Hi, we need a new one for the bottom of the flying-toy range: a palm-sized caged quadcopter, no camera, for children who have never flown anything and mostly fly in the living room. It has to be cheap, because it sells on impulse, and we're planning 200,000 a year. The two-stick 2.4 GHz handset and the USB charging lead are separate projects. You choose the battery contacts and the lead will follow.

The gift box leaves 95 x 95 mm and 40 mm of height. Flying weight should be 27 g, and I want five minutes in the air. When it's flat, a child should be able to carry on with a charged spare, without tools and without any way to put it in wrong. It should hold its height when the stick is let go, and back away from a hand held about 10 cm from its front, back, either side or underneath. 30 m of range is plenty. A wall or a flat palm must not be able to touch the blades. If a propeller catches in hair, all four have to stop by themselves within a tenth of a second, and a parent must be able to stop it by hand even if the software has hung. It will fall 2 m onto hard floors all day long. It has to pass the European toy safety and electric toy standards.

We're a toy maker with our own toolroom: injection and blow moulding, some die casting and stamping, painting and pad printing, and long benches for hand assembly. Around us are the usual suppliers for springs, turned parts, gears, rubber, foam, cartons, motors, cells and assembled circuit boards. Use whatever suits.

# The design

Twenty-seven grams on four rotors is 6.8 g each in hover. I want about twice that at full throttle, so that a beginner can catch a fall. The other cases are a jammed propeller, a child's push on the battery, and the 2 m drop, which at 32 g is 0.032 x 9.81 x 2 = 0.63 J.

**The battery sets the rotor spacing**

Five minutes at roughly 12 W is 1 Wh, so I start from a 3.7 V, 0.3 Ah pouch cell of 43 x 12 x 7 mm and 6.8 g. Large propellers would save power. With four rings touching inside 95 mm, each ring is 47.5 mm and its propeller about 42 mm, and ideal hover power falls by more than a quarter against 30 mm. But the hole between four such rings is under 20 mm across. The cell would have to stand on end, which breaks the 40 mm height, or lie under the discs in the air stream.

So I part the rotors and lay the cell between them. Spacing is 50.2 mm across and 49.2 mm along. That leaves 17.1 mm between the duct bores, enough for a body 16.9 mm wide with the cased cell inside. With 35.8 mm rims the craft is 86 x 85 mm, and the propellers are 30.2 mm.

A gearbox pays when it turns a larger, slower propeller. There is no room for one here, so each propeller sits directly on a brushed coreless 6 x 15 mm motor. I estimate 15 g of thrust at 34,000 rpm, 0.8 mN m and 1.3 A. Hover takes about 0.45 mN m against 0.5 rated. The motor's two bronze sleeves carry the rotor, and the frame needs no bearings.

Each can is pressed into a pod between three sharp crush ribs on a 5.88 mm circle. The bore itself clears the can, so moulding tolerance goes into the ribs. I estimate 15 N of grip. If only a tenth of that acts as friction, 1.5 N x 3 mm = 4.5 mN m, against the 2.9 mN m of a stalled motor. That is when new. About two thirds of the grip must remain, and ABS relaxes, the more so round a warm motor. What is left has to be measured on heat-aged pods before release; if it is too little, the cans must be glued as well.

**Closing a cage round a propeller**

The propeller must go in before its cage closes. Four clip-on guards would do it, at the price of four more mouldings to handle. Instead the craft is two large ABS mouldings. The lower frame has the tub, wings, lower rings, spokes and motor pods. The upper shell has the roof, top rims and all four grilles. They meet at z = 21.4 mm.

Each cage has two posts that end in barbed tongues and one that takes a screw from below. The eight square hooks tie the cages together, and the four 1.2 x 4 mm screws hold the shell on. Blade tips clear the duct wall by 1.4 mm and the posts by 1.0 mm. Over each rotor a three-pointed star with forked ends and two hoops keeps flat things off.

Fingers are thinner than palms. A two-stick handset is nothing for under-threes, so the test finger is 8.6 mm thick with a round tip. With the inner hoop alone there would be 10 mm out to the rim, and with the spokes alone 12 mm between pod and lower ring, and the finger would go through. The outer hoop, on three short bars, and another hoop between the spokes leave 5.7 mm at most. At the open sides a skirt makes each rim 1.5 mm deeper. That narrows the gap from 7.2 to 5.7 mm, and keeps the finger 1.1 mm from the blade tips instead of 0.4. I estimate that all this takes 5% of the thrust.

At 200,000 a year both are injection moulded. The main walls are 0.9 to 1.1 mm, the least I trust to fill over these lengths. Hook flanks and the edges of the pods' and tub's windows lean 3 degrees so that the two mould halves shut on each other, and the shell needs no slide. The frame needs one, over the bezel on its sloping chin. The hole in that bezel is drilled in a jig, because a slanted core would mean a larger tool. Corners under the shell's roof have a 0.5 mm radius, so that a knock starts no crack.

Propellers, button and battery case are polypropylene, which bends without breaking.

**A pack that a child can change**

A bare pouch on wires is lighter, but children pull wires and dent pouches. The cell therefore gets a hard case of tray and lid with 0.75 and 0.7 mm walls. A protection board stands at its front, and foam sits above the cell and at both ends. There is 0.75 mm over the cell for swelling.

The module slides in from the tail. Its front meets two gussets while the connector still has about 0.1 mm to go, so the hand's push bypasses the contacts. The connector has one corner cut off as a key, and the housings engage 1.2 mm before the pins touch. A tongue under the module catches two lugs on the belly. One thumb lifts it, at an estimated 3 N on its tip, while the other hand pulls on two grooved cheeks. The tongue also stops the module from entering upside down.

The 25C cell can give 7.5 A, the protection board passes 7 A and the contacts 9 A. Full throttle takes 5.2 A.

**Height, hands and stopping**

One 0.6 mm FR-4 board lies over the battery, cross-shaped to pass between the ducts. It carries the controller, inertial sensor, radio, motor switches and barometer. Open-cell foam covers the barometer, since gusts from the rotors would read as changes of height. The same foam blank lets a rib of the shell hold down the board's tail. The antenna is a 31 mm wire: 300 / 2.45 / 4 = 30.6 mm is a quarter wave.

For the hand, five infrared emitters look out at nose, tail, both sides and below. A receiver for each would see best. I use two, one on each side of the tub, in shafts that hide the emitters from them, with their lenses below the belly. The right one alone would see only about the lower half of the lit field on the left, and at the tail the tub and the battery's grip would hide the upper left from it. The left one is read only while the left or the tail emitter is lit, because the floor emitter stands right beside it.

A stalled motor draws 3.7 V / 0.9 ohm = 4.1 A. A 5 milliohm shunt shows the excess, and the controller is to cut all four within 50 ms. Free propellers would then coast on for 16 g mm² x 2,670 rad/s / 0.45 mN m = 0.1 s, even if the drag didn't fade, so a second MOSFET on each motor shorts it as a brake. The power button resets the controller through a capacitor whatever its program does, and pull-downs then switch the motors off. The button is a cap on a springy leaf under the roof, 0.3 mm clear of its switch.

**Leads and assembly**

Each motor's two 0.5 mm leads leave through a window in the pod, climb its side and lie in a channel along one spoke, under small tabs. They enter the body by a notch that a tongue of the shell closes, and end in a two-pole plug pressed in from above. All motor sockets are wired alike. Which lead sits in pole 1 sets the direction, so colours mark the two kinds of motor.

The order is: thread the leads, press in the motors, fit the plugs, glue in the nose emitter, lower the board onto its pin, drive three screws and press in the five plugs. Propellers follow, then the shell with its button staked in, four screws from below, and the battery. A new propeller means taking out those screws and freeing eight hooks, so it is a workshop job.

**Against the brief**

- Size: met, 86 x 85 x 33.4 mm in the box's 95 x 95 x 40 mm.
- Weight: missed. Motors 6.8 g, cell 6.8 g, the two large mouldings about 11.7 g and the rest about 6.7 g make 32 g. The walls can hardly go thinner and still fill. Lift is still about 60 x 0.95 / 32 = 1.8 times the weight. Will the buyer take 32 g?
- Five minutes: missed by a little on paper. The 12 W are for 31 g and open cages. At 32 g, and with 5% of the thrust lost at the bars, hover takes about 12 W x (32 / 31 / 0.95)^1.5 = 13.6 W, and 0.3 Ah x 3.7 V / 13.6 W is 4.9 minutes to empty. A cell of the same size with 0.32 Ah would give 5.2 minutes. Whether one can be had that still gives the 5.2 A of full throttle is to be found out, and the flight to be timed. Its 0.2 minutes to spare are only 4%, and a cell keeps back some charge at hover's 3.7 A. If that is more, it takes a still fuller cell or a lighter craft.
- Spare battery without tools, one way round: met. A thumb frees it. Upside down, case and tongue are 12.65 mm high, with 10.6 mm between the bay's floor and the board. Tail first, the cheeks are 17.6 mm wide, with 14.9 mm between the bay's side walls.
- Holding height: to be tested.
- Backing away from a hand: to be tested. I expect the right receiver to serve the front, below and the right, and the left one to add the left and the upper left of the tail.
- 30 m range: to be tested.
- Wall or flat palm: met. Tips lie 2.8 mm inside the rims, and the blades lie below the rims' tops. By my sums the 8.6 mm test finger stops 2 mm short of the blades from above, 3 mm from below and 1.1 mm at the open sides. How far the bars give when it is pressed against them is to be tested.
- Stop within a tenth of a second: missed. The current is cut in 50 ms, and the shorted motors then slow down with a time constant of 16 g mm² x 0.95 ohm / (0.71 mN m/A)² = 30 ms. With some 0.05 mN m of friction, I estimate that an eighth of the speed is left at 0.1 s. A standstill takes about 95 ms from the cut in hover, and 0.1 s from full throttle, so an earlier cut alone won't do. How soon the shunt can tell hair from a burst of throttle, and how hard the motors must be driven backwards for a moment, is to be worked out and tested.
- Stop by hand with hung software: provided by the reset circuit, to be tested.
- 2 m drops and the toy standards: to be tested.
- Cheap: not costed. Two large mouldings and common motors are what I have done for it; a single receiver would have been cheaper still.

The model that follows has neither the faster stop nor the fuller cell yet. I won't release it until both are in, the tests above are passed and the cost is worked out; the weight waits only for the buyer's answer.

design.py (build123d, millimetres) builds the pieces and their assembly, and ends with product, the parts list, where each made piece names the folder of its shop programs. Its other words: bodies: what moves as one, the first standing still; joins: how the copies of a body hold; joints: a tree, each at 0 in the pose drawn; after: joints that move first; holds_by: the pair that keeps a setting, or hand, or load; stops: copies that meet at the end of a range; followers: pushed along until they touch; cables: drawn only; order: each copy with the way it comes from, and how far; show: about six seconds of the product at work; set: formed after fitting; comes_out: pulls right out; limbs: a latch, tab or flap that bends as part of its piece; yearly: how many are made in a year; spec: the ratings, loads, sizes and flows of such a product; drives: what moves each axis; balances: it walks, flies, swims or balances; tolerances: datums, sizes and fits that matter, by piece. Part 1 of 2:

FILE: design.py
"""Caged toy quadcopter, 86 mm wide. The spine runs along x, with the nose at -x and the power button at +x."""

from functools import cache
from math import atan2, cos, degrees, radians, sin, sqrt, tan

from build123d import *


# ---- Mouldings
WALL, SPINE_WALL = 0.9, 0.95  # the least that fill in ABS
ROOF, SKIN, END_WALL, RIB_T = 0.95, 1, 1.1, 1.1  # roof and belly of the spine, the shell's nose and tail, and what stands free inside
INSIDE_R = 0.5  # where the shell's walls meet inside
DRAFT, CORE_DRAFT, SHUT_OFF = 0.6, 1, 3  # degrees
SEAM_Z = 21.4  # upper shell on lower frame

# ---- Rotors and cages. Angles are those of the rear right cage; the other three are its mirror images.
ROTOR_X, ROTOR_Y = 24.6, 25.1
DUCT_R, DUCT_OUT_R, RIM_R = 16.55, 17.5, 17.9
RIM_Z, RIM_LOW_Z, BEAD_Z = 25.5, 23.9, 24.7
SKIRT_R, SKIRT_Z = 17.3, 22.4  # the rim's lower edge, which leaves 5.7 over the ring: too little for a finger
RING_R, RING_OUT_R = 16.37, 17.35
RING_Z, RING_LOW_Z = 16.7, 14.3
LATCH_ANGLES, SCREW_ANGLE, CHANNEL_ANGLE = (31, 110), 308, 214.5
DUCT_START = {1: 156.5, -1: 171}  # rear and front cages
DUCT_END = 295
POST_R, POST_TOP_Z = 16.35, 24
LATCH_POST_W, SCREW_POST_W = (7, 5.8), (6.1, 5.9)  # at the rim, at the foot
TONGUE_W, TONGUE_R, TONGUE_T, BARB, TONGUE_END_Z = 3.5, 15.05, 0.9, 0.5, 13.3
HOOK_PLAY, TONGUE_TAPER = 0.15, 0.2
RIB_R, RAMP_Z = 16.15, (17.2, 19.2)  # the rib that carries the tongue
SOCKET_W, SOCKET_R, SLOT_W, SLOT_R = 5.5, 14.1, 3.8, (14.95, 16.35)  # the loop's wall is 0.85
EYE_R, EYE_TOP_Z, BOSS_TOP_Z = 15.6, 15.5, 18.3  # the boss stays 1.5 under the blade tips
JOG_R, JOG_SWEEP, POST_PLAY = 15.3, 30, 0.2  # the ring steps inward round the screw post's foot

# ---- Grilles
STAR_ANGLES = (30, 150, 270)
PEAK_Z, STAR_LOW_Z = 28.7, 26.9
RIDGE_FALL, ROOF_FALL, UNDER_FALL = 0.145, 0.6, 0.1  # mm a mm
ARM_W, ARM_TIP_W, ARM_R, STAR_BLEND_R = 1.9, 1.05, 11.7, 1.5
FORK_R, FORK_Z, FORK_ANGLE, FORK_END_R = 11.2, 26.4, 20.5, 17
BAR_W, BAR_H = 0.95, 1.2
HOOPS, BRACE_H = [(5.8, 26.7), (11, 26.1)], 0.9  # r, z; three braces tie the outer hoop to the rim
LOWER_HOOP = (10.2, 15.8)  # between the spokes

# ---- Body
NOSE_X, TAIL_X, SPINE_Y, TAIL_CORNER_R, SPINE_EDGE_R = -32, 34.8, 8.45, 2.2, 0.6
CROWN = [(-33, 22.9), (-23, 26.8), (-12, 30.3), (-2, 32.4), (6, 33), (12, 32.6), (18, 31.3), (26, 28.5), (36, 24.2)]  # x, z
RAIL_Y, RAIL_W, RAIL_H, RAIL_END_X = 6.6, 1, 0.35, 33
CHEEK_Y = 7.3
WING_Y, WING_SWEEP, WING_EDGE_Z = 28.3, 15, 19.3
BLEND = [(-22, 26, 8.8), (-13.5, 28.9, 9.6), (-5, 30.4, 11.1), (1, 30.5, 12.6), (7, 29.9, 14.6), (12, 28.7, 15.6), (16.5, 27, 14.6), (20, 25.6, 12.4)]  # x, top z, foot y
BELLY_Z, CHIN_X, CHIN_TOP_Z = 8.7, -22.4, 20.8
BAY_END_X, MOUTH_X, TAIL_LOW_X, TAIL_LOW_Z = 25.3, 29.1, 30.5, 19.2
WING_ROOM_X, ROOF_ROOM_X = (-17, 21.5), (-21.8, 19.8)  # how far the wings' hollow reaches, in frame and shell

# ---- Pods and spokes
POD_R = 4
POD_BORE_D = (6.02, 6.4)  # pilots the 615 motor's can at the ledge, and clears it at the mouth
CRUSH_D, CRUSH_L, CRUSH_ANGLE = (5.88, 6.1), 2.8, 60  # a sharp rib over each window crushes against the can: 15 N of grip for 0.6 % of strain in the pod
POD_STEP_Z, FOOT_R, FOOT_Z = 8, 1.5, 1.2
POD_WINDOW_SWEEP = 48
POD_WELL_R, POD_WELL_Z = 2.1, 2  # room for the leads under the motor
SPOKE_W, SPOKE_LOW_Z = 0.95, 12.6
CHANNEL_W, CHANNEL_SLOT_W = 2.9, 1.1  # walls of 0.9
WIRE_HOLE_R, NOTCH_W, SHUTTER_Z = 5.3, 2.4, 17.8
CLIP_AT, CLIP_L, CLIP_GAP, CLIP_Z, CLIP_WINDOW_L = (7.3, 11.6), 1.3, 0.45, 15.95, 2.7

# ---- Motor: brushed coreless 615
MOTOR_D, MOTOR_L, MOTOR_Z, SHAFT_D, SHAFT_OUT = 6, 15, 3.3, 0.8, 5
CAN_T, TUBE_D, SLEEVE_D, SLEEVE_L = 0.3, 1.7, 1.4, 1.2
MAGNET_D, MAGNET_Z, COIL_D, COIL_Z, COMMUTATOR_D, CAP_T = 4.2, (4.2, 13.4), (4.5, 5.1), (3, 14), 1.4, 0.6

# ---- Propeller
HUB_Z, HUB_R, HUB_H, DOME_R, DOME_H, DOME_FLAT_R = 18.7, 3.35, 5.7, 2.5, 1.1, 0.9
HUB_WALL, HUB_BOSS_R = 0.72, 1.1
BLADES, HUB_BORE_D = 4, 0.78  # the bore pushes onto the 0.8 mm motor shaft
# radius; leading edge across and up; trailing edge across and up
BLADE = [(2.3, 1.8, 4.4, -1.8, 1.3), (5, 3.05, 4.7, -1.85, 1.3), (7.4, 3.4, 4.5, -1.9, 1.3),
         (10, 3, 4.1, -2, 1.35), (12.6, 2.15, 3.45, -2.1, 1.4), (14.95, 1.15, 2.7, -2.2, 1.4)]
BLADE_T = 0.72  # thick enough to fill
BLADE_SECTION = [(0, 0.45), (0.04, 0.8), (0.1, 0.97), (0.25, 1), (0.75, 1), (0.9, 0.97), (0.96, 0.8), (1, 0.45)]  # along the chord; share of the thickness
CAMBER = 0.06

# ---- Power button
BUTTON_X, BUTTON_D, NECK_W, NECK_END_X, BUTTON_GAP, BUTTON_PROUD = 22.7, 4.2, 2.8, 26.5, 0.4, 0.5
SYMBOL_R, SYMBOL_W, SYMBOL_DEPTH = 1.2, 0.3, 0.15
LEAF_T, LEAF_ROOT_X, ANCHOR_X, ANCHOR_Y, ANCHOR_Z, PLUNGER_D = 0.75, 30.5, 31.9, 3.4, 23.7, 1.6
PLUNGER_PLAY, BUTTON_SWING = 0.3, 3.7  # the play outlasts the tolerances of shell, frame, board and switch
PEG_D, STAKE_D, STAKE_H = 1.2, 2, 0.4

# ---- Domes: T-1 (3 mm) LED package
LED_D, LED_L, FLANGE_D, FLANGE_T, LEAD_PITCH, LEAD_W = 3, 5.2, 3.8, 1, 2.54, 0.45
LED_OUT, LED_PLAY, FLANGE_PLAY = 1.2, 0.1, 0.2
NOSE_LEAD_L, WING_LEAD_L, TAIL_LEAD_L, LEAD_OUT = 1.5, 9.7, 4.2, 0.6  # to the cut or the bend, and past the board
BEZEL_X, BEZEL_D, BEZEL_H, NOSE_LED_OUT = -26.4, 5.2, 0.9, 2.4
NOSE_PAD_W, NOSE_PAD_RISE = 4.7, 1.1

# ---- Screws: thread-forming 1.2 x 4
SCREW_D, SCREW_L, HEAD_D, HEAD_H, PILOT_D, CLEAR_D, BOSS_D = 1.2, 4, 2.3, 1, 1, 1.4, 2.8

# ---- Control board
BOARD_Z, BOARD_T, BOARD_CORNER_R = 20.3, 0.6, 1
BOARD_HALF = [(28, 6.9), (16.8, 6.9), (7.2, 16.5), (-7.2, 16.5), (-16.8, 6.9), (-27.1, 6.9)]
BOARD_HOLES, BOARD_HOLE_D = [(0, 14.6), (0, -14.6), (-25.2, -5)], 1.5
PIN_AT, PIN_D, PIN_POST_D, BOARD_PLAY = (-23, -5), 1.1, 1.9, 0.1  # a pin at the nose and two fences at the tail locate it
TAIL_PAD_AT, TAIL_PAD_SQUEEZE = (26, -4.8), 0.6  # a rib of the shell presses its tail down through foam
SWITCH_SIZE, SWITCH_STEM_D, SWITCH_H, SWITCH_TRAVEL = (2.8, 4.2, 1.4), 1.6, 1.9, 0.2
BARO_AT, BARO_SIZE, FOAM_SIZE, FOAM_CORNER_R = (-6.4, -3.6), (2.5, 2, 0.95), (4, 4, 2), 0.6
ANTENNA_PAD, ANTENNA_L = (18.4, 4.2), 31

# ---- What hangs under the board on its own legs
RECEIVER_AT, RECEIVER_SIZE, LENS_D, RECEIVER_PLAY = (0, 10.6), (5, 4, 2.6), 3, 0.25  # the right one; the left one is its mirror image. Each is in a shaft beside the tub, with its lens below the belly
RECEIVER_LEGS, RECEIVER_LEG_W = [(x, 1.7) for x in (-1.27, 0, 1.27)], 0.4
EMITTER_AT, LAMP_AT, HANGING_LED_Z = (-5.2, -15.2), (-5.2, 15.2), 18.2  # both look down through the wings' floors
LEG_HOLE_D, RECEIVER_HOLE_D = 0.8, 0.7
VENTS = [[(2.2, 16.8), (7, 16.8), (6.1, 23.5), (2.2, 22.5)], [(0.4, 17.8), (-6.5, 17.8), (-6.2, 20.3), (0.4, 22)],
         [(-2.6, 8.9), (2.6, 8.9), (2.6, 12.4), (-2.6, 12.4)], *[[(s * 4.2, 8.9), (s * 14.7, 8.9), (s * 9.6, 12.7), (s * 4.2, 12.7)] for s in (1, -1)]]  # in each wing's floor

# ---- Plugs for the motors and the nose dome: JST ACH, two poles, pressed in from above
WIRE_SOCKET_SIZE, WIRE_PLUG_SIZE, WIRE_PITCH, WIRE_KEY, WIRE_GRIP = (4.2, 4.3, 1.4), (3, 3.6, 1.15), 1.2, (3.6, 0.8), 0.04
MOTOR_SOCKET_AT, NOSE_SOCKET_AT = (9.75, 10), (-23.4, -0.9)  # the rear right motor's; the others are its mirror images
MOTOR_WIRE_D, DOME_WIRE_D = 0.5, 0.35
WIRE_LOOP = [(9.4, 12.4, 23.7, 270), (9.8, 6.4, 23.7, 285), (13.4, 3.2, 23.3, 0), (15, 5, 22.7, 100)]  # a motor lead's slack: x, y, z and heading

# ---- Battery connector: two poles at 2 mm, shrouded, with one corner cut off as its key
PLUG_X, PLUG_Y, PLUG_Z = -20.7, 4.4, 17.2  # the middle of the shroud's mouth
PLUG_L, SHROUD_T, SHROUD_DEPTH, SHROUD_PLAY, SHROUD_LEAD = 5.3, 0.45, 4.1, 0.05, 0.25
JACK_SIZE, JACK_KEY, JACK_LEAD, JACK_GAP = (6.2, 4.8, 2.8), 1.1, 0.5, 0.2
CONTACT_D, CONTACT_PITCH, CONTACT_L, CONTACT_LEAD, PLUG_LEG_X, PLUG_HOLE_D = 1, 2, 2.9, 0.2, -4.5, 1.25

# ---- Battery module
CASE_WALL, CASE_FRONT_X, CASE_Y, CASE_Z, CASE_TOP_Z = 0.75, -20.3, 7.1, 9.75, 18.95
CASE_HEEL, CASE_END_X, CASE_NOSE_LEAD, CASE_TOP_LEAD = (27.7, 10.8), 30.3, 0.7, 0.4
LID_T, LID_GATE_Y = 0.7, -4.2
LID_PLAY, BARB_X, BARB_L, BARB_H, BARB_Z = 0.07, (-10, 4, 18), 4, 0.45, (17.05, 17.85)
CELL_X, CELL_SIZE, CELL_EDGE_R = -16.9, (43, 12, 7), 2  # pouch cell 701243, with 0.7 of soft room over it to swell
PAD_SIZE = (20, 8, 1)  # foam on the cell, which the lid squeezes
CUSHION_SIZE, CUSHION_Z, CUSHION_ROOM = (5, 9, 1), 15, 0.7  # foam on both its ends, squeezed likewise
STRIP_Y, STRIP_Z, STRIP_W, STRIP_T, STRIP_FOOT = 3, 10.8, 2, 0.15, 1.5
GUARD_SIZE = (0.8, 12.2, 7.6)
TAB_X, TAB_L, TAB_Y, GUIDE_Y, TAB_Z = (-18.8, 27.5), 3, 6.1, 7.25, 19.15
STOP_Y, STOP_H = 3, 1.8
ARCH_X, FLANK_WINDOW_X, ARCH_Z, MOUTH_FLARE, MOUTH_LEAD = (-17.3, -4), (4.2, 18), 13.8, 0.9, 0.6

# ---- The module's grips, and its latch: a round-ended tongue under its floor, whose two ears catch on lugs of the belly
GRIP_Y, GRIP_TOP_Z, GRIP_GAP, GRIP_GROOVE = 8.8, 14, 0.4, 0.4
LATCH_W, LATCH_TIP_X, LATCH_TIP_Z = 5.4, 27, (7.2, 8.2)
LATCH_ROOT_X, LATCH_T, LATCH_TRAVEL, LATCH_PLAY = 12, (2.4, 1.4), 1.1, 0.2  # it frees at 3 N on its tip, and meets the floor at 1.1 % of strain
LATCH_FOOT_L, BRACE_L, BRACE_T = 1.8, 8, 0.9  # two braces spread its root's moment over the floor
EAR_Y, EAR_L, EAR_T, THUMB_RIBS, THUMB_RIB_Z = 4.5, 3.2, 0.75, (18, 21, 24), 6.3
LUG_L, LUG_Y, LUG_Z, LATCH_SLOT_Y = 2.5, 3.2, 7.8, 4.8

# ---- Sizes that follow from those above
BAY_Y = SPINE_Y - WALL
FLOOR_Z, WING_FLOOR_Z, CEILING_Z = BELLY_Z + SKIN, RING_LOW_Z + WALL, RIM_Z - WALL
BOARD_TOP_Z = BOARD_Z + BOARD_T
LID_Z, CASE_FLOOR_Z = CASE_TOP_Z - LID_T, CASE_Z + CASE_WALL
GUARD_X = CELL_X - CUSHION_ROOM - GUARD_SIZE[0]
JACK_X = PLUG_X - SHROUD_DEPTH + JACK_GAP  # the case meets its stop first, so the plug bears only its contacts' friction
CATCH_X, LATCH_TOP_Z = BAY_END_X - LUG_L, CASE_Z - LATCH_TRAVEL
LATCH_SWING = round(degrees(atan2(LATCH_TRAVEL, CATCH_X - LATCH_ROOT_X)), 1)
CHIN_ANGLE = degrees(atan2(CHIN_TOP_Z - BELLY_Z, CHIN_X - NOSE_X))
CORNERS = [(-1, -1), (-1, 1), (1, 1), (1, -1)]  # front left, front right, rear right, rear left
ROTORS = [(sx * ROTOR_X, sy * ROTOR_Y) for sx, sy in CORNERS]
ON_BASE = (Align.CENTER, Align.CENTER, Align.MIN)
UNDER_TOP = (Align.CENTER, Align.CENTER, Align.MAX)
# Faces that the domes look out of; z points outward.
CHIN = Plane((BEZEL_X, 0, BELLY_Z + (CHIN_X - BEZEL_X) * tan(radians(CHIN_ANGLE))), (0, 1, 0), (-sin(radians(CHIN_ANGLE)), 0, -cos(radians(CHIN_ANGLE))))
TAIL = Plane((TAIL_X, 0, SEAM_Z), (0, 1, 0), (1, 0, 0))
FLANKS = [Plane((0, s * WING_Y, SEAM_Z), (-s * cos(radians(WING_SWEEP)), -sin(radians(WING_SWEEP)), 0), (-sin(radians(WING_SWEEP)), s * cos(radians(WING_SWEEP)), 0)) for s in (1, -1)]
NOSE_DOME = Plane(CHIN.offset(NOSE_LED_OUT - LED_L).origin, CHIN.y_dir, CHIN.z_dir)
TAIL_DOME, *WING_DOMES = (plane.offset(LED_OUT - LED_L) for plane in (TAIL, *FLANKS))
HANGING_LEDS = [Plane((*at, HANGING_LED_Z), (1, 0, 0), (0, 0, -1)) for at in (EMITTER_AT, LAMP_AT)]
# Sockets on the board: x, y and turn. The wires leave toward a socket's own -y.
WIRE_SOCKETS = [*[(sx * MOTOR_SOCKET_AT[0], sy * MOTOR_SOCKET_AT[1], degrees(atan2(sx, sy))) for sx, sy in CORNERS], (*NOSE_SOCKET_AT, -90)]
# Holes for legs that are soldered into the board
LED_HOLES = {name: [tuple(plane.from_local_coords((s * LEAD_PITCH / 2, 0, -reach)))[:2] for s in (1, -1)] for name, plane, reach in zip(
    ("tail", "right", "left", "floor", "lamp"), (TAIL_DOME, *WING_DOMES, *HANGING_LEDS), (TAIL_LEAD_L, WING_LEAD_L, WING_LEAD_L, 0, 0))}
RECEIVER_HOLES = [(RECEIVER_AT[0] + x, s * (RECEIVER_AT[1] + y)) for s in (1, -1) for x, y in RECEIVER_LEGS]
PLUG_HOLES = [(PLUG_X + PLUG_LEG_X, PLUG_Y + s * CONTACT_PITCH / 2) for s in (1, -1)]  # plus, minus
WING_EDGE = Location((0, WING_Y, 0), (0, 0, WING_SWEEP))  # x along the right wing's edge, y outward


# ======== Shapes used again and again

def polar(r, angle):
    return r * cos(radians(angle)), r * sin(radians(angle))


def cage_point(sx, sy, r, angle, z):
    u, v = polar(r, angle)
    return [sx * (ROTOR_X + u), sy * (ROTOR_Y + v), z]


def turned(outline, start=0, end=360):
    """An outline of (r, z), revolved about z."""
    with BuildPart() as part:
        with BuildSketch(Plane((0, 0, 0), (*polar(1, start), 0), (*polar(1, start - 90), 0))):
            Polygon(*outline, align=None)
        revolve(axis=Axis.Z, revolution_arc=end - start)
    return part.part


def prism(outline, z0, z1, draft=DRAFT):
    """An outline of (x, y) at z0, drawn to z1 and narrowing by the draft."""
    with BuildPart() as part:
        with BuildSketch(Plane.XY.offset(z0) if z1 > z0 else Plane((0, 0, z0), (1, 0, 0), (0, 0, -1))):
            Polygon(*[(x, y if z1 > z0 else -y) for x, y in outline], align=None)
        extrude(amount=abs(z1 - z0), taper=draft)
    return part.part


def block(x0, x1, y0, y1, z0, z1, draft=DRAFT):
    return prism([(x0, y0), (x1, y0), (x1, y1), (x0, y1)], z0, z1, draft)


def peg(d, z0, z1, draft=DRAFT):
    """A round post or core pin, d across at z0."""
    return turned([(0, z0), (d / 2, z0), (d / 2 - abs(z1 - z0) * tan(radians(draft)), z1), (0, z1)])


def slab(outline, half):
    """An outline of (x, z), drawn to both sides along y."""
    with BuildPart() as part:
        with BuildSketch(Plane.XZ):
            Polygon(*outline, align=None)
        extrude(amount=half, both=True)
    return part.part


def bar(outline, x0, x1):
    """An outline of (y, z), drawn along x."""
    with BuildPart() as part:
        with BuildSketch(Plane.YZ.offset(x0)):
            Polygon(*outline, align=None)
        extrude(amount=x1 - x0, dir=(1, 0, 0))
    return part.part


def wedge(widths, z0, z1, reach=20):
    """Along +x, with the first width at z0 and the second at z1."""
    return bar([(-widths[0] / 2, z0), (widths[0] / 2, z0), (widths[1] / 2, z1), (-widths[1] / 2, z1)], 0, reach)


def foam_pad(size):
    with BuildPart() as part:
        with BuildSketch():
            RectangleRounded(*size[:2], FOAM_CORNER_R)
        extrude(amount=size[2])
    return part.part


def at_angle(shape, angle):
    return shape.rotate(Axis.Z, angle)


def both_sides(shape):
    return [shape, shape.mirror(Plane.XZ)]


def in_cages(shape, ends=(1, -1)):
    """A feature of the rear right cage, in each cage at those ends."""
    rear = shape.moved(Location((ROTOR_X, ROTOR_Y, 0)))
    return [copy for end in ends for copy in both_sides(rear if end > 0 else rear.mirror(Plane.YZ))]


def whole(half):
    return half + [(x, -y) for x, y in reversed(half)]


def wing_edge(x, inset=0):
    return x, WING_Y + x * tan(radians(WING_SWEEP)) - inset / cos(radians(WING_SWEEP))


def deck_outline():
    """Wings and cheeks in plan; the corners lie within the ducts."""
    return whole([(31.8, 10.2), (ROTOR_X, ROTOR_Y), wing_edge(9.5), wing_edge(-9), (-ROTOR_X, ROTOR_Y), (NOSE_X, 10.2)])


def wing_room_outline(front, rear):
    return whole([(rear, 20), wing_edge(9.5, WALL), wing_edge(-9, WALL), (front, 20)])


def spine_plan(z1):
    """The spine in plan at the seam, drawn to z1 with draft."""
    with BuildPart() as part:
        with BuildSketch(Plane((0, 0, SEAM_Z), (1, 0, 0), (0, 0, z1 - SEAM_Z))) as plan:
            Polygon(*whole([(TAIL_X, SPINE_Y), (NOSE_X, SPINE_Y)]), align=None)
            fillet(plan.vertices().group_by(Axis.X)[-1], TAIL_CORNER_R)
        extrude(amount=abs(z1 - SEAM_Z), taper=DRAFT)
    return part.part


def bay_plan(wall, ends, z1):
    """The room in the spine, drawn likewise. At the nose it follows the ducts, and cores out the cheeks."""
    front, rear, side = NOSE_X + ends, TAIL_X - ends, SPINE_Y - wall
    cheek_y = ROTOR_Y - sqrt((ROTOR_Y - side) ** 2 - (front + ROTOR_X) ** 2)
    with BuildPart() as part:
        with BuildSketch(Plane((0, 0, SEAM_Z), (1, 0, 0), (0, 0, z1 - SEAM_Z))) as plan:
            with BuildLine():
                Polyline(*whole([(-ROTOR_X, -side), (rear, -side)]))
                for s in (1, -1):
                    TangentArc((-ROTOR_X, s * side), (front, s * cheek_y), tangent=(-1, 0))
                Line(*whole([(front, cheek_y)]))
            make_face()
            fillet(plan.vertices().group_by(Axis.X)[-1], TAIL_CORNER_R - wall)
            fillet(plan.vertices().group_by(Axis.X)[0], INSIDE_R + 0.2)
        extrude(amount=abs(z1 - SEAM_Z), taper=DRAFT)
    return part.part


def under_crown(lift, y0=-10, y1=10):
    """All that lies under the spine's arch, raised by lift."""
    with BuildPart() as part:
        with BuildSketch(Plane.XZ.offset(-y1)):
            with BuildLine():
                arch = Spline(*[(x, z + lift) for x, z in CROWN])
                Polyline(arch @ 1, (CROWN[-1][0], 15), (CROWN[0][0], 15), arch @ 0)
            make_face()
        extrude(amount=y1 - y0)
    return part.part


def crown_z(x):
    arch = Edge.make_spline([Vector(px, 0, pz) for px, pz in CROWN])
    return arch.intersect(Plane.YZ.offset(x))[0].Z


def dome_seat(plane, depth):
    """Room for a dome's body, from the face inward."""
    return Solid.make_cylinder((LED_D + LED_PLAY) / 2, depth + 2, plane.offset(-depth))


def keyhole(gap, z0, z1):
    """The cap's outline, or with a gap its opening, which is widest in front, where the cap swings to."""
    with BuildPart() as part:
        with BuildSketch(Plane.XY.offset(z0)):
            with Locations((BUTTON_X - gap / 2, 0)):
                Circle(BUTTON_D / 2 + gap)
                Rectangle(NECK_END_X - BUTTON_X + gap, NECK_W + 2 * gap, align=(Align.MIN, Align.CENTER))
        extrude(amount=z1 - z0)
    return part.part


# ======== Upper shell

@cache
def grille():
    """Three-pointed star with forked ends, and the two hoops under it."""
    with BuildPart() as half_arm:
        with BuildSketch(Plane.XY.offset(RIM_Z - 1)) as star:
            with PolarLocations(0, 3):
                Polygon((0, -ARM_W / 2), (ARM_R, -ARM_TIP_W / 2), (ARM_R, ARM_TIP_W / 2), (0, ARM_W / 2), align=None)
            fillet([v for v in star.vertices() if Vector(v.X, v.Y).length < ARM_W], STAR_BLEND_R)
            Polygon((0, 0), (2 * ARM_R, 0), polar(2 * ARM_R, 60), align=None, mode=Mode.INTERSECT)
        extrude(amount=6)
        split(bisect_by=Plane((0, 0, PEAK_Z), z_dir=(RIDGE_FALL, ROOF_FALL, 1)), keep=Keep.BOTTOM)
        split(bisect_by=Plane((0, 0, STAR_LOW_Z), z_dir=(UNDER_FALL, 0, 1)), keep=Keep.TOP)
        start, end = Vector(FORK_R, 0, FORK_Z), Vector(*polar(FORK_END_R, FORK_ANGLE), BEAD_Z)
        with BuildSketch(Plane(start, (end - start).cross(Vector(0, 0, 1)), end - start)):
            SlotOverall(BAR_H, BAR_W, rotation=90)
        extrude(amount=(end - start).length)
        split(bisect_by=Plane.XZ, keep=Keep.BOTTOM)
        mirror(about=Plane.XZ)
    with BuildPart() as part:
        with BuildSketch(Plane.XZ):
            with Locations(*HOOPS):
                SlotOverall(BAR_H, BAR_W, rotation=90)
        revolve(axis=Axis.Z)
        add([at_angle(half_arm.part, angle) for angle in STAR_ANGLES])
        (r, z), half = HOOPS[1], BRACE_H / 2
        brace = [(r, z - half), (r, z + half), (FORK_END_R, BEAD_Z + half), (FORK_END_R, BEAD_Z - half)]
        add([at_angle(slab(brace, BAR_W / 2), angle + 60) for angle in STAR_ANGLES])
    return part.part


def post(widths, foot_z):
    inner = POST_R + (POST_TOP_Z - foot_z) * tan(radians(DRAFT))
    with BuildPart() as part:
        add(turned([(POST_R, POST_TOP_Z), (DUCT_OUT_R - 0.05, POST_TOP_Z), (RING_OUT_R - 0.05, foot_z), (inner, foot_z)], -20, 20))
        add(wedge(widths, POST_TOP_Z, foot_z), mode=Mode.INTERSECT)
    return part.part


def rib_flanks(width):
    """The sides of a post's rib, that far apart at its foot. They lean, so that the mould shuts on them."""
    low, high = TONGUE_END_Z, PEAK_Z
    return wedge([width + 2 * (z - RING_Z) * tan(radians(SHUT_OFF)) for z in (high, low)], high, low)


def latch_post():
    """A post whose rib runs on as a barbed tongue."""
    back, hook_z = TONGUE_R + TONGUE_T, RING_LOW_Z - HOOK_PLAY
    rib = [(RIB_R + 0.06, POST_TOP_Z), (RIB_R, RAMP_Z[1]), (TONGUE_R + 0.04, RAMP_Z[0]), (TONGUE_R, hook_z), (TONGUE_R - BARB, hook_z), (TONGUE_R - BARB, hook_z - 0.2),
           (TONGUE_R + 0.1, TONGUE_END_Z), (back - TONGUE_TAPER, TONGUE_END_Z), (back, RING_Z), (DUCT_R, RING_Z), (DUCT_R, POST_TOP_Z)]
    with BuildPart() as part:
        add(slab(rib, TONGUE_W))
        add(rib_flanks(TONGUE_W), mode=Mode.INTERSECT)
        add(post(LATCH_POST_W, RING_Z))
    return part.part


def eye_pilot():
    return peg(PILOT_D, EYE_TOP_Z, BOSS_TOP_Z + 0.6, 0).moved(Location((EYE_R, 0, 0)))


def screw_post():
    """A post whose foot is let into the lower ring, astride the eyelet."""
    half = BOSS_D / 2 + POST_PLAY
    with BuildPart() as part:
        add(slab([(RIB_R, RING_Z), (DUCT_R, RING_Z), (DUCT_R, POST_TOP_Z), (RIB_R + 0.08, POST_TOP_Z)], BOSS_D))
        add(rib_flanks(BOSS_D), mode=Mode.INTERSECT)
        add(post(SCREW_POST_W, RING_LOW_Z))
        add(block(EYE_R, RIM_R, -half, half, EYE_TOP_Z, RING_LOW_Z, -DRAFT), mode=Mode.SUBTRACT)
        add(peg(BOSS_D, BOSS_TOP_Z, EYE_TOP_Z).moved(Location((EYE_R, 0, 0))))
        add(eye_pilot(), mode=Mode.SUBTRACT)
    return part.part


def shutter():
    """A tongue that closes the duct's notch over the motor's leads."""
    half = NOTCH_W / 2 - 0.15
    return block(DUCT_R + 0.05, DUCT_OUT_R - 0.08, -half, half, SEAM_Z, SHUTTER_Z)


@cache
def rim():
    with BuildPart() as part:
        with BuildSketch(Plane.XZ):
            with BuildLine():
                bead = ThreePointArc((RIM_R - 0.3, RIM_Z), (RIM_R, BEAD_Z), (RIM_R - 0.35, RIM_LOW_Z))
                Polyline(bead @ 1, (SKIRT_R, SKIRT_Z), (DUCT_R - 0.4, SKIRT_Z), (DUCT_R - 0.4, RIM_Z), bead @ 0)
            make_face()
        revolve(axis=Axis.Z)
    return part.part


def blend(inset, rows):
    """The hollow sweep from the spine's flank down to a wing."""
    sections = []
    for x, top, foot in rows:
        level = cos(atan2(top - RIM_Z, foot - SPINE_Y + 0.5)) ** 2  # where it lies flat, the wall is taken off its height
        y0, z0, y1, z1 = SPINE_Y - 0.3 - inset, top + 0.1 - max(level, 0.5) * inset, foot + 0.2 - 0.4 * inset, RIM_Z - 0.08 - inset
        with BuildSketch(Plane.YZ.offset(x)) as section:
            with BuildLine():
                sweep_down = Bezier((y0, z0), (y0 + 0.25 * (y1 - y0), z1 + 0.27 * (z0 - z1)), (y1, z1))
                Polyline(sweep_down @ 1, (y1, z1 - 0.4), (y0 - 0.4, z1 - 0.4), (y0 - 0.4, z0), sweep_down @ 0)
            make_face()
        sections.append(section.sketch)
    with BuildPart() as part:
        loft(sections)
    return part.part


def wing_hollow():
    """Under the right wing and its blend."""
    with BuildPart() as part:
        add(prism(wing_room_outline(*ROOF_ROOM_X), SEAM_Z, CEILING_Z))
        add(blend(WALL, BLEND))
        add(block(*ROOF_ROOM_X, 0, 2 * WING_Y, SEAM_Z, 33), mode=Mode.INTERSECT)
        add(in_cages(peg(2 * DUCT_OUT_R, SEAM_Z, 33, -DRAFT)), mode=Mode.SUBTRACT)
        ducts = [e for face in part.faces().filter_by(GeomType.CONE) for e in face.edges() if e.center().Z > CEILING_Z - 0.1 and e.length > 3]
        flank = [e for e in part.edges() if e.center().Z > SEAM_Z + 1 and e.center().Y > ROTOR_Y]
        fillet(ducts + flank, INSIDE_R)
    return part.part


@cache
def shell_room():
    """The hollow under spine, blends and wings. Its corners are rounded, so that a knock starts no crack."""
    with BuildPart() as part:
        add(bay_plan(SPINE_WALL, END_WALL, 36))
        add(under_crown(-ROOF), mode=Mode.INTERSECT)
        fillet(part.faces().sort_by(Axis.Z)[-1].edges(), INSIDE_R)
        add(both_sides(wing_hollow()))
    return part.part


def tail_rib():
    """Presses on the foam at the board's tail."""
    (x, y), low = TAIL_PAD_AT, BOARD_TOP_Z + FOAM_SIZE[2] - TAIL_PAD_SQUEEZE
    with BuildPart() as part:
        add(block(x - RIB_T / 2, x + RIB_T / 2, -BAY_Y - 0.2, y + 1, low, 33, -DRAFT))
        add(under_crown(-ROOF / 2), mode=Mode.INTERSECT)
    return part.part


def button_pegs(staked):
    """Two pegs through the button's root: as moulded, or with their ends melted into heads."""
    top = crown_z(ANCHOR_X) - ROOF / 2
    if staked:
        outline = [(0, top), (PEG_D / 2, top), (PEG_D / 2, ANCHOR_Z), (STAKE_D / 2, ANCHOR_Z), (STAKE_D / 2, ANCHOR_Z - STAKE_H), (0, ANCHOR_Z - STAKE_H)]
        one = turned(outline)
    else:
        one = peg(PEG_D, top, ANCHOR_Z - STAKE_H * (STAKE_D / PEG_D) ** 2, 0)
    return both_sides(one.moved(Location((ANCHOR_X, ANCHOR_Y, 0))))


@cache
def shell(staked):
    with BuildPart() as spine:
        add(spine_plan(36))
        add(under_crown(0), mode=Mode.INTERSECT)
        top = spine.faces().sort_by(Axis.Z)[-1]
        fillet([e for e in top.edges() if e.center().X > NOSE_X + 1], SPINE_EDGE_R)
    with BuildPart() as rail:
        add(under_crown(RAIL_H, RAIL_Y, RAIL_Y + RAIL_W))
        add(block(NOSE_X + 0.3, RAIL_END_X, 0, SPINE_Y, SEAM_Z, 36, 0), mode=Mode.INTERSECT)
        chamfer(rail.faces().sort_by(Axis.Z)[-1].edges(), RAIL_H / 2)
        add(under_crown(-ROOF / 2), mode=Mode.SUBTRACT)
    posts = [at_angle(latch_post(), angle) for angle in LATCH_ANGLES] + [at_angle(screw_post(), SCREW_ANGLE), at_angle(shutter(), CHANNEL_ANGLE)]
    with BuildPart() as part:
        # Wings, spine and ducts
        add(prism(deck_outline(), SEAM_Z, RIM_Z))
        add(block(NOSE_X - 1, TAIL_X, -CHEEK_Y, CHEEK_Y, SEAM_Z, RIM_Z, 0), mode=Mode.SUBTRACT)
        add(spine.part)
        add(both_sides(rail.part))
        add(both_sides(blend(0, BLEND)))
        add(in_cages(rim()))
        for end, start in DUCT_START.items():
            wall = [(DUCT_R - 0.2, SEAM_Z), (DUCT_OUT_R - 0.03, SEAM_Z), (DUCT_OUT_R, POST_TOP_Z), (DUCT_R - 0.2, POST_TOP_Z)]
            add(in_cages(turned(wall, start, DUCT_END + 5), [end]))
        add(in_cages(turned([(0, SEAM_Z), (DUCT_R + 0.02, SEAM_Z), (DUCT_R - 0.02, BEAD_Z), (DUCT_R + 0.03, 29), (0, 29)])), mode=Mode.SUBTRACT)
        add(shell_room(), mode=Mode.SUBTRACT)
        add(keyhole(BUTTON_GAP, RIM_Z, 33), mode=Mode.SUBTRACT)
        # The button's pegs and the rib over the board
        add([*button_pegs(staked), tail_rib()])
        add([dome_seat(plane, LED_L - LED_OUT) for plane in (*FLANKS, TAIL)], mode=Mode.SUBTRACT)
        # Grilles and posts
        add([copy for feature in (grille(), *posts) for copy in in_cages(feature)])
    return part.part


def make_upper_shell():
    return shell(staked=True)


def make_power_button():
    """Keyhole cap on a leaf; its plunger stands over the switch. The PP is only tinted, and glows with the light under it."""
    with BuildPart() as cap:
        add(keyhole(0, RIM_Z, 33))
        add(under_crown(BUTTON_PROUD), mode=Mode.INTERSECT)
    with BuildPart() as symbol:
        with BuildSketch(Plane.XY.offset(RIM_Z)):
            with Locations((BUTTON_X, 0)):
                Circle(SYMBOL_R + SYMBOL_W / 2)
                Circle(SYMBOL_R - SYMBOL_W / 2, mode=Mode.SUBTRACT)
                Rectangle(2 * SYMBOL_R, SYMBOL_R, align=(Align.MAX, Align.CENTER), mode=Mode.SUBTRACT)
                Rectangle(SYMBOL_R + SYMBOL_W, SYMBOL_W, align=(Align.MAX, Align.CENTER))
        extrude(amount=8)
        add(under_crown(BUTTON_PROUD - SYMBOL_DEPTH), mode=Mode.SUBTRACT)
    with BuildPart() as root:
        with BuildSketch(Plane.XY.offset(ANCHOR_Z)):
            with Locations((ANCHOR_X, 0)):
                RectangleRounded(2 * (ANCHOR_X - LEAF_ROOT_X), 2 * (ANCHOR_Y + ANCHOR_X - LEAF_ROOT_X), 0.8)
            with Locations(*whole([(ANCHOR_X, ANCHOR_Y)])):
                Circle(PEG_D / 2 + 0.06, mode=Mode.SUBTRACT)
        extrude(amount=4)
        add(under_crown(-ROOF), mode=Mode.INTERSECT)
    with BuildPart() as part:
        add(block(NECK_END_X - 1, LEAF_ROOT_X + 0.3, -NECK_W / 2, NECK_W / 2, ANCHOR_Z, 33, 0))
        add(under_crown(-ROOF), mode=Mode.INTERSECT)
        add(cap.part)
        add(under_crown(-ROOF - LEAF_T), mode=Mode.SUBTRACT)
        add(root.part)
        add(symbol.part, mode=Mode.SUBTRACT)
        with Locations((BUTTON_X, 0)):
            add(peg(PLUNGER_D, crown_z(BUTTON_X) - ROOF, BOARD_TOP_Z + SWITCH_H + PLUNGER_PLAY, 1))
    return part.part


# ======== Lower frame

def hull_outline(inset):
    """The tub from the side: chin, belly and the overhang of the tail."""
    lift, top = min(inset, WALL) / cos(radians(CHIN_ANGLE)), SEAM_Z + 1
    shift = (lift - inset) / tan(radians(CHIN_ANGLE))
    chin = [(NOSE_X - 1, top), (NOSE_X - 1, CHIN_TOP_Z + tan(radians(CHIN_ANGLE)) + lift), (CHIN_X + shift, BELLY_Z + inset)]
    if inset:
        chin[0] = (NOSE_X - 1, top + 3)
        mouth = [(BAY_END_X + 0.1, BELLY_Z + inset), (BAY_END_X + 0.4, RING_LOW_Z - 0.2), (MOUTH_X + 0.1, RING_LOW_Z - 0.2),
                 (TAIL_LOW_X + 0.05, TAIL_LOW_Z - 0.2), (TAIL_LOW_X + 0.5, TAIL_LOW_Z - 0.2), (TAIL_LOW_X + 0.6, TAIL_LOW_Z + inset)]
        return chin + mouth + [(TAIL_X + 1, TAIL_LOW_Z + inset), (TAIL_X + 1, top + 3)]
    return chin + [(BAY_END_X, BELLY_Z), (BAY_END_X + 0.06, RING_LOW_Z), (MOUTH_X, RING_LOW_Z), (TAIL_LOW_X, TAIL_LOW_Z), (TAIL_X + 1, TAIL_LOW_Z), (TAIL_X + 1, top)]


def wing_chamfer(inset):
    """What the 45 degree chamfer takes from under the right wing's edge."""
    z = WING_EDGE_Z + inset / cos(radians(45))
    return at_angle(slab([(2, z + 2), (-8, z - 8), (2, z - 8)], 14), 90).moved(WING_EDGE)


@cache
def frame_room():
    """Battery bay and the hollow of the wings."""
    with BuildPart() as bay:
        add(bay_plan(WALL, WALL, BELLY_Z))
        add(slab(hull_outline(SKIN), 10), mode=Mode.INTERSECT)
    with BuildPart() as part:
        add(prism(wing_room_outline(*WING_ROOM_X), SEAM_Z, WING_FLOOR_Z))
        add(both_sides(wing_chamfer(WALL)), mode=Mode.SUBTRACT)
        add(in_cages(peg(2 * DUCT_OUT_R - 0.1, SEAM_Z, RING_LOW_Z, -CORE_DRAFT)), mode=Mode.SUBTRACT)
        add(bay.part)
    return part.part


def duct_sector(start):
    """The part of a cage that the duct wall closes. Its ends lean, so that the mould shuts on them."""
    with BuildPart() as part:
        add(peg(3 * DUCT_R, RING_Z, SEAM_Z, 0))
        for away in (start - 90, DUCT_END + 90):
            split(bisect_by=Plane((0, 0, SEAM_Z), z_dir=(*polar(1, away), tan(radians(SHUT_OFF)))), keep=Keep.BOTTOM)
    return part.part


def crush_rib():
    """A parallel land; above it the crest falls away, and leads the can in."""
    (land, lead), depth = (crest / 2 for crest in CRUSH_D), 0.4
    with BuildPart() as part:
        for r, z in ((land, POD_STEP_Z), (land, POD_STEP_Z + CRUSH_L), (lead, RING_Z - 1.4), (POD_BORE_D[1] / 2 + 0.05, RING_Z - 0.4)):
            with BuildSketch(Plane.XY.offset(z)):
                Polygon((r, 0), *whole([(r + depth, -depth * tan(radians(CRUSH_ANGLE / 2)))]), align=None)
        loft(ruled=True)
    return part.part


def pod_bore():
    seat, mouth = (bore / 2 for bore in POD_BORE_D)
    with BuildPart() as part:
        add(turned([(0, POD_WELL_Z), (POD_WELL_R - 0.5, POD_WELL_Z), (POD_WELL_R, MOTOR_Z), (seat, MOTOR_Z), (mouth, RING_Z - 0.4), (mouth + 0.2, RING_Z), (0, RING_Z)]))
        add([at_angle(crush_rib(), CHANNEL_ANGLE + turn) for turn in (0, 120, 240)], mode=Mode.SUBTRACT)
    return part.part


def pod_windows():
    inner, half = POD_BORE_D[0] / 2, POD_WINDOW_SWEEP / 2
    window = prism(whole([polar(inner, half), polar(POD_R + 1, half)]), POD_STEP_Z, 0, -SHUT_OFF)
    return [at_angle(window, CHANNEL_ANGLE + turn) for turn in (0, 120, 240)]


def lead_outlet():
    """Opens the well under the motor into the window that faces the body."""
    half = CHANNEL_SLOT_W / 2
    return at_angle(block(0, POD_WELL_R + 1, -half, half, POD_WELL_Z, MOTOR_Z, -SHUT_OFF), CHANNEL_ANGLE)

def wire_way():
    """Hole beside the pod, channel along the spoke and notch in the duct wall."""
    half, start = CHANNEL_SLOT_W / 2, POD_R + 0.15
    with BuildPart() as part:
        add(block(start, WIRE_HOLE_R, -half, half, RING_LOW_Z, WING_FLOOR_Z, 0))
        add(block(start, DUCT_OUT_R + 0.5, -half, half, WING_FLOOR_Z, RING_Z, 0))
        add(block(RING_R - 1, DUCT_OUT_R + 0.5, -NOTCH_W / 2, NOTCH_W / 2, RING_Z, SEAM_Z, -DRAFT))
    return at_angle(part.part, CHANNEL_ANGLE)


def clip_windows():
    half = CHANNEL_SLOT_W / 2
    return [at_angle(block(r - CLIP_WINDOW_L / 2, r + CLIP_WINDOW_L / 2, -half, half, RING_LOW_Z - 1, CLIP_Z, 0), CHANNEL_ANGLE) for r in CLIP_AT]


def socket_slot():
    near, far = SLOT_R
    return slab([(near, RING_LOW_Z), (far, RING_LOW_Z), (far, RING_Z), (near - 0.3, RING_Z), (near, RING_Z - 0.5)], SLOT_W / 2)


def spoke(reach, tip_z=RING_LOW_Z + 0.3):
    with BuildPart() as part:
        add(block(POD_R - 0.5, reach, -SPOKE_W / 2, SPOKE_W / 2, RING_Z, SPOKE_LOW_Z - 1))
        add(slab([(0, RING_Z), (0, SPOKE_LOW_Z), (POD_R, SPOKE_LOW_Z), (SOCKET_R - 0.3, tip_z), (RING_R, tip_z), (RING_R, RING_Z)], 1), mode=Mode.INTERSECT)
    return part.part


@cache
def lower_cage():
    """Pod, spokes and ring, with its sockets and eyelet."""
    low = POD_R - 0.09
    with BuildPart() as part:
        with BuildSketch(Plane.XZ):
            with BuildLine():
                bowl = ThreePointArc((FOOT_R + 0.05, FOOT_Z + 0.2), (3, 2.3), (low, MOTOR_Z + 0.9))
                Polyline(bowl @ 1, (low + 0.06, POD_STEP_Z), (POD_R - 0.02, POD_STEP_Z + 0.1), (POD_R + 0.14, RING_Z), (0, RING_Z), (0, 0), (FOOT_R - 0.5, 0))
                toe = RadiusArc((FOOT_R - 0.5, 0), (FOOT_R, 0.5), -0.5)
                Line(toe @ 1, bowl @ 0)
            make_face()
        revolve(axis=Axis.Z)
        add(turned([(RING_R + 0.03, RING_LOW_Z), (RING_OUT_R - 0.04, RING_LOW_Z), (RING_OUT_R, RING_Z), (RING_R, RING_Z)]))
        with BuildSketch(Plane.XZ):
            with Locations(LOWER_HOOP):
                SlotOverall(BAR_H, BAR_W, rotation=90)
        revolve(axis=Axis.Z)
        for angle in LATCH_ANGLES:
            with BuildSketch(Plane.XY.offset(RING_LOW_Z).rotated((0, 0, angle))):
                with Locations((SOCKET_R, 0)):
                    RectangleRounded(RING_R + 0.5 - SOCKET_R, SOCKET_W, 0.6, align=(Align.MIN, Align.CENTER))
            extrude(amount=RING_Z - RING_LOW_Z)
            add(at_angle(spoke(SOCKET_R + 0.3), angle))
            add(at_angle(socket_slot(), angle), mode=Mode.SUBTRACT)
        add(at_angle(spoke(EYE_R - 1, RING_LOW_Z), SCREW_ANGLE))
        add(turned([(JOG_R, RING_LOW_Z), (POST_R + 0.5, RING_LOW_Z), (POST_R + 0.5, RING_Z), (JOG_R, RING_Z)], SCREW_ANGLE - JOG_SWEEP / 2, SCREW_ANGLE + JOG_SWEEP / 2))
        add(post_seat(), mode=Mode.SUBTRACT)
        add(eyelet())
        add(at_angle(block(POD_R - 1, RING_R + 0.3, -CHANNEL_W / 2, CHANNEL_W / 2, RING_Z, RING_LOW_Z), CHANNEL_ANGLE))
        for cut in (pod_bore(), *pod_windows(), lead_outlet(), wire_way(), eye_hole(), *clip_windows()):
            add(cut, mode=Mode.SUBTRACT)
        add(wire_clips())
    return part.part


def wire_clips():
    return [at_angle(block(r - CLIP_L / 2, r + CLIP_L / 2, s * CLIP_GAP / 2, s * (CHANNEL_SLOT_W / 2 + 0.3), CLIP_Z, RING_Z, 0), CHANNEL_ANGLE) for r in CLIP_AT for s in (1, -1)]


def post_seat():
    """Room in the ring for the screw post's foot and its boss."""
    inner, width = POST_R - 0.1, SCREW_POST_W[1] + 2 * POST_PLAY
    with BuildPart() as part:
        add(turned([(inner, RING_LOW_Z), (RIM_R, RING_LOW_Z), (RIM_R + 0.2, RING_Z), (inner - 0.03, RING_Z)], -20, 20))
        add(wedge((width + 0.3, width), RING_Z, RING_LOW_Z), mode=Mode.INTERSECT)
        with Locations((EYE_R, 0)):
            add(peg(BOSS_D + POST_PLAY, EYE_TOP_Z, RING_Z, -2 * SHUT_OFF))
    return at_angle(part.part, SCREW_ANGLE)


def eyelet():
    with BuildPart() as part:
        with BuildSketch(Plane.XY.offset(RING_LOW_Z)):
            with Locations((EYE_R, 0)):
                Circle(BOSS_D / 2)
                Rectangle(RING_OUT_R - 0.05 - EYE_R, BOSS_D, align=(Align.MIN, Align.CENTER))
        extrude(amount=EYE_TOP_Z - RING_LOW_Z)
    return at_angle(part.part, SCREW_ANGLE)


def eye_hole():
    return at_angle(peg(CLEAR_D, RING_LOW_Z, EYE_TOP_Z, 0).moved(Location((EYE_R, 0, 0))), SCREW_ANGLE)


def latch_slot():
    """The way for the module's latch through the belly, with the ramps that lead floor and ears in."""
    front, end = LATCH_ROOT_X - BRACE_L - 0.4, BAY_END_X + 0.1
    with BuildPart() as part:
        add(slab([(front, FLOOR_Z), (front + 0.05, BELLY_Z), (end - 1.2, BELLY_Z), (end, LUG_Z + 0.35), (end + 0.1, FLOOR_Z)], LATCH_SLOT_Y))
        add(slab([(end - 2 * MOUTH_LEAD, FLOOR_Z), (end, FLOOR_Z - MOUTH_LEAD), (end + 0.05, FLOOR_Z)], GUIDE_Y))
    return part.part


def latch_lugs():
    return both_sides(block(CATCH_X, BAY_END_X, LUG_Y, SPINE_Y - 0.15, BELLY_Z, LUG_Z, CORE_DRAFT))


def tub_openings():
    """An arch through the belly and both flanks, and behind it a window in each flank, which leaves the rails that carry the latch's lugs."""
    return [block(*ARCH_X, -SPINE_Y - 0.5, SPINE_Y + 0.5, ARCH_Z, BELLY_Z - 1, -SHUT_OFF),
            *both_sides(block(*FLANK_WINDOW_X, BAY_Y - 0.2, SPINE_Y + 0.5, ARCH_Z, BELLY_Z - 1, -SHUT_OFF))]


def mouth_flare():
    """Bevels the end of the bay's right wall."""
    with BuildPart() as part:
        with BuildSketch(Plane.XY.offset(RING_LOW_Z)):
            Polygon((MOUTH_X - 1.7, GUIDE_Y - 0.1), (MOUTH_X + 0.5, GUIDE_Y - 0.1), (MOUTH_X + 0.5, GUIDE_Y + MOUTH_FLARE), (MOUTH_X + 0.1, GUIDE_Y + MOUTH_FLARE), align=None)
        way = Vector(TAIL_LOW_X - MOUTH_X, 0, TAIL_LOW_Z - RING_LOW_Z)
        extrude(amount=way.length - 0.1, dir=way)
    return part.part


def at_tabs(shape):
    return [copy for x in TAB_X for copy in both_sides(shape.moved(Location((x, 0, 0))))]


def tab_windows():
    """Room under the four tabs that hold the battery down."""
    with BuildPart() as part:
        add(block(-TAB_L / 2, TAB_L / 2, TAB_Y, BAY_Y, TAB_Z, BELLY_Z - 1, -SHUT_OFF))
        add(block(-TAB_L, TAB_L, 0, GUIDE_Y, TAB_Z, BELLY_Z - 1, -DRAFT), mode=Mode.INTERSECT)
    return at_tabs(part.part)


def tail_notch():
    """Room for the tail dome's flange."""
    return block(TAIL_LOW_X - 0.5, TAIL_X + LED_OUT - LED_L + FLANGE_T + FLANGE_PLAY, -FLANGE_D / 2 - 0.2, FLANGE_D / 2 + 0.2, TAIL_LOW_Z, SEAM_Z, 0)


def receiver_shaft(wall):
    """The shaft that screens the receiver from the emitters; without a wall, its hollow."""
    (x, y), (u, v) = RECEIVER_AT, (size / 2 + RECEIVER_PLAY for size in RECEIVER_SIZE[:2])
    return block(x - u - wall, x + u + wall, y - v - wall / 3, y + v + wall, WING_FLOOR_Z - wall / 2, BELLY_Z + RECEIVER_SIZE[2] / 2)


def board_boss(foot_z):
    r, pilot_z = PILOT_D / 2, WING_FLOOR_Z + 0.6
    with BuildPart() as part:
        add(peg(BOSS_D, BOARD_Z, foot_z, -CORE_DRAFT))
        add(turned([(0, BOARD_Z), (r + 0.2, BOARD_Z), (r, BOARD_Z - 0.3), (r - 0.06, pilot_z), (0, pilot_z)]), mode=Mode.SUBTRACT)
    return part.part


def nose_mounts():
    """On the chin: the board's front boss and pin, and the gusset that takes the push on the battery plug."""
    r, back = PIN_D / 2, PLUG_X - PLUG_L - 0.12
    with BuildPart() as part:
        with Locations(PIN_AT):
            add(peg(PIN_POST_D, BOARD_Z, FLOOR_Z, -DRAFT))
            add(turned([(0, BOARD_Z), (r, BOARD_Z), (r, BOARD_TOP_Z + 0.1), (r - 0.3, BOARD_TOP_Z + 0.5), (0, BOARD_TOP_Z + 0.5)]))
        with Locations(BOARD_HOLES[2]):
            add(board_boss(FLOOR_Z))
        gusset = block(NOSE_X, back, PLUG_Y - RIB_T / 2, PLUG_Y + RIB_T / 2, PLUG_Z + 1.8, FLOOR_Z, -DRAFT)
        add(gusset.chamfer(0.5, None, [gusset.edges().group_by(Axis.Z)[-1].sort_by(Axis.X)[-1]]))
        add(slab(hull_outline(SKIN / 2), SPINE_Y), mode=Mode.INTERSECT)
    return part.part


def board_fence():
    """Stands on a rear tab, beside the board's edge."""
    y = BOARD_HALF[0][1] + BOARD_PLAY
    return bar([(y, BOARD_Z), (y, BOARD_TOP_Z), (BAY_Y, SEAM_Z), (BAY_Y + 0.1, SEAM_Z), (BAY_Y + 0.1, BOARD_Z)], TAB_X[1] - TAB_L / 2, TAB_X[1])


def nose_seat_depth():
    return LED_L - FLANGE_T - NOSE_LED_OUT


def nose_pad():
    """The seat of the nose dome's flange, drawn straight down into the chin."""
    seat = CHIN.offset(-nose_seat_depth())
    with BuildPart() as part:
        for drop, spread in ((0, 0), ((nose_seat_depth() - WALL / 2) / cos(radians(CHIN_ANGLE)), 0.3)):
            with BuildSketch(Location((0, 0, -drop)) * seat.location):
                with Locations((0, -NOSE_PAD_RISE / 2)):
                    SlotOverall(NOSE_PAD_W + NOSE_PAD_RISE + spread, NOSE_PAD_W + spread, rotation=90)
        loft()
        split(bisect_by=Plane.XY.offset(seat.origin.Z + FLANGE_D / 2), keep=Keep.BOTTOM)
        add(bar(keyed_outline(SHROUD_PLAY + SHROUD_T + 0.2, BOARD_Z), NOSE_X, 0).moved(Location((0, PLUG_Y, PLUG_Z))), mode=Mode.SUBTRACT)
    return part.part


def battery_stops():
    """Two gussets from the chin, which take the push of the hand."""
    top, low = FLOOR_Z + STOP_H, FLOOR_Z - 0.2
    return both_sides(slab([(CASE_FRONT_X, low), (CASE_FRONT_X, top), (CHIN_X - 1, top), (CHIN_X, low)], RIB_T / 2).moved(Location((0, STOP_Y, 0))))


@cache
def frame_as_moulded():
    with BuildPart() as part:
        # Tub, wings and duct walls
        add(prism(deck_outline(), SEAM_Z, RING_LOW_Z))
        add(both_sides(wing_chamfer(0)), mode=Mode.SUBTRACT)
        add(spine_plan(BELLY_Z))
        add(slab(hull_outline(0), 40), mode=Mode.INTERSECT)
        for end, start in DUCT_START.items():
            wall = [(RING_R - 0.2, RING_Z), (RING_OUT_R, RING_Z), (DUCT_OUT_R + 0.05, SEAM_Z), (RING_R - 0.2, SEAM_Z)]
            add(in_cages(turned(wall) & duct_sector(start), [end]))
        add(in_cages(turned([(0, RING_LOW_Z), (RING_R + 0.2, RING_LOW_Z), (RING_R + 0.2, RING_Z), (DUCT_R - 0.08, RING_Z), (DUCT_R + 0.02, SEAM_Z), (0, SEAM_Z)])), mode=Mode.SUBTRACT)
        add(frame_room(), mode=Mode.SUBTRACT)
        add(in_cages(wire_way()), mode=Mode.SUBTRACT)
        # Lugs for the battery's latch
        add(latch_lugs())
        add(latch_slot(), mode=Mode.SUBTRACT)
        # Openings in belly and wings, guides and tabs for the battery, and its front stops
        add(tub_openings(), mode=Mode.SUBTRACT)
        add([copy for vent in VENTS for copy in both_sides(prism(vent, RING_LOW_Z, WING_FLOOR_Z, 0))], mode=Mode.SUBTRACT)
        for x, foot_z in zip(TAB_X, (FLOOR_Z - 0.2, RING_LOW_Z)):
            add(both_sides(block(x - TAB_L / 2, x + TAB_L / 2, GUIDE_Y - 0.1, BAY_Y + 0.1, TAB_Z, foot_z, -SHUT_OFF)))
        add(at_tabs(block(-TAB_L / 2, TAB_L / 2, TAB_Y, BAY_Y + 0.1, TAB_Z, BOARD_Z, 0)))
        add([*tab_windows(), *both_sides(mouth_flare())], mode=Mode.SUBTRACT)
        add(battery_stops())
        # Nose bezel, with the pad for its dome inside
        with BuildSketch(CHIN.offset(-WALL / 2)):
            Circle(BEZEL_D / 2)
        extrude(amount=BEZEL_H + WALL / 2)
        add(nose_pad())
        # Back stops of the side domes, between their legs
        back = LED_OUT - LED_L - FLANGE_PLAY
        add(both_sides(block(-0.75, 0.75, back - RIB_T, back, SEAM_Z - 0.3, WING_FLOOR_Z - 0.2, -DRAFT).moved(WING_EDGE) - wing_chamfer(WALL / 2)))
        add([dome_seat(plane, LED_L - LED_OUT) for plane in (*FLANKS, TAIL)], mode=Mode.SUBTRACT)
        add(tail_notch(), mode=Mode.SUBTRACT)
        # The board's mounts, the receivers' shafts and the holes for floor emitter and lamp
        with Locations(*BOARD_HOLES[:2]):
            add(board_boss(WING_FLOOR_Z - 0.2))
        add([nose_mounts(), *both_sides(board_fence()), *both_sides(receiver_shaft(RIB_T))])
        add(both_sides(receiver_shaft(0)), mode=Mode.SUBTRACT)
        with Locations(EMITTER_AT, LAMP_AT):
            add(peg(LED_D + 0.4, RING_LOW_Z, WING_FLOOR_Z, 0), mode=Mode.SUBTRACT)
        # Rings, spokes and pods
        add(in_cages(lower_cage()))
    return part.part


def make_lower_frame():
    with BuildPart() as part:
        add(frame_as_moulded())
        add(dome_seat(CHIN, nose_seat_depth()), mode=Mode.SUBTRACT)  # drilled after moulding, where a larger tool has a slanted core
    return part.part


# ======== Propellers

def camber_line(row):
    """Trailing edge, middle and leading edge of a blade's section, as (across, up)."""
    _, lead_y, lead_z, trail_y, trail_z = row
    return (trail_y, trail_z), ((lead_y + trail_y) / 2, (lead_z + trail_z) / 2 + CAMBER * (lead_y - trail_y)), (lead_y, lead_z)


def hub_hollow():
    r = HUB_R - HUB_WALL
    return turned([(HUB_BOSS_R, 0), (r, 0), (r - 0.06, HUB_H - 0.8), (r - 0.9, HUB_H - 0.05), (HUB_BOSS_R + 0.06, HUB_H - 0.05)])


def hub_bore():
    r, depth = HUB_BORE_D / 2, MOTOR_Z + MOTOR_L + SHAFT_OUT - HUB_Z
    return turned([(0, 0), (r + 0.3, 0), (r, 0.4), (r, depth), (0, depth)])
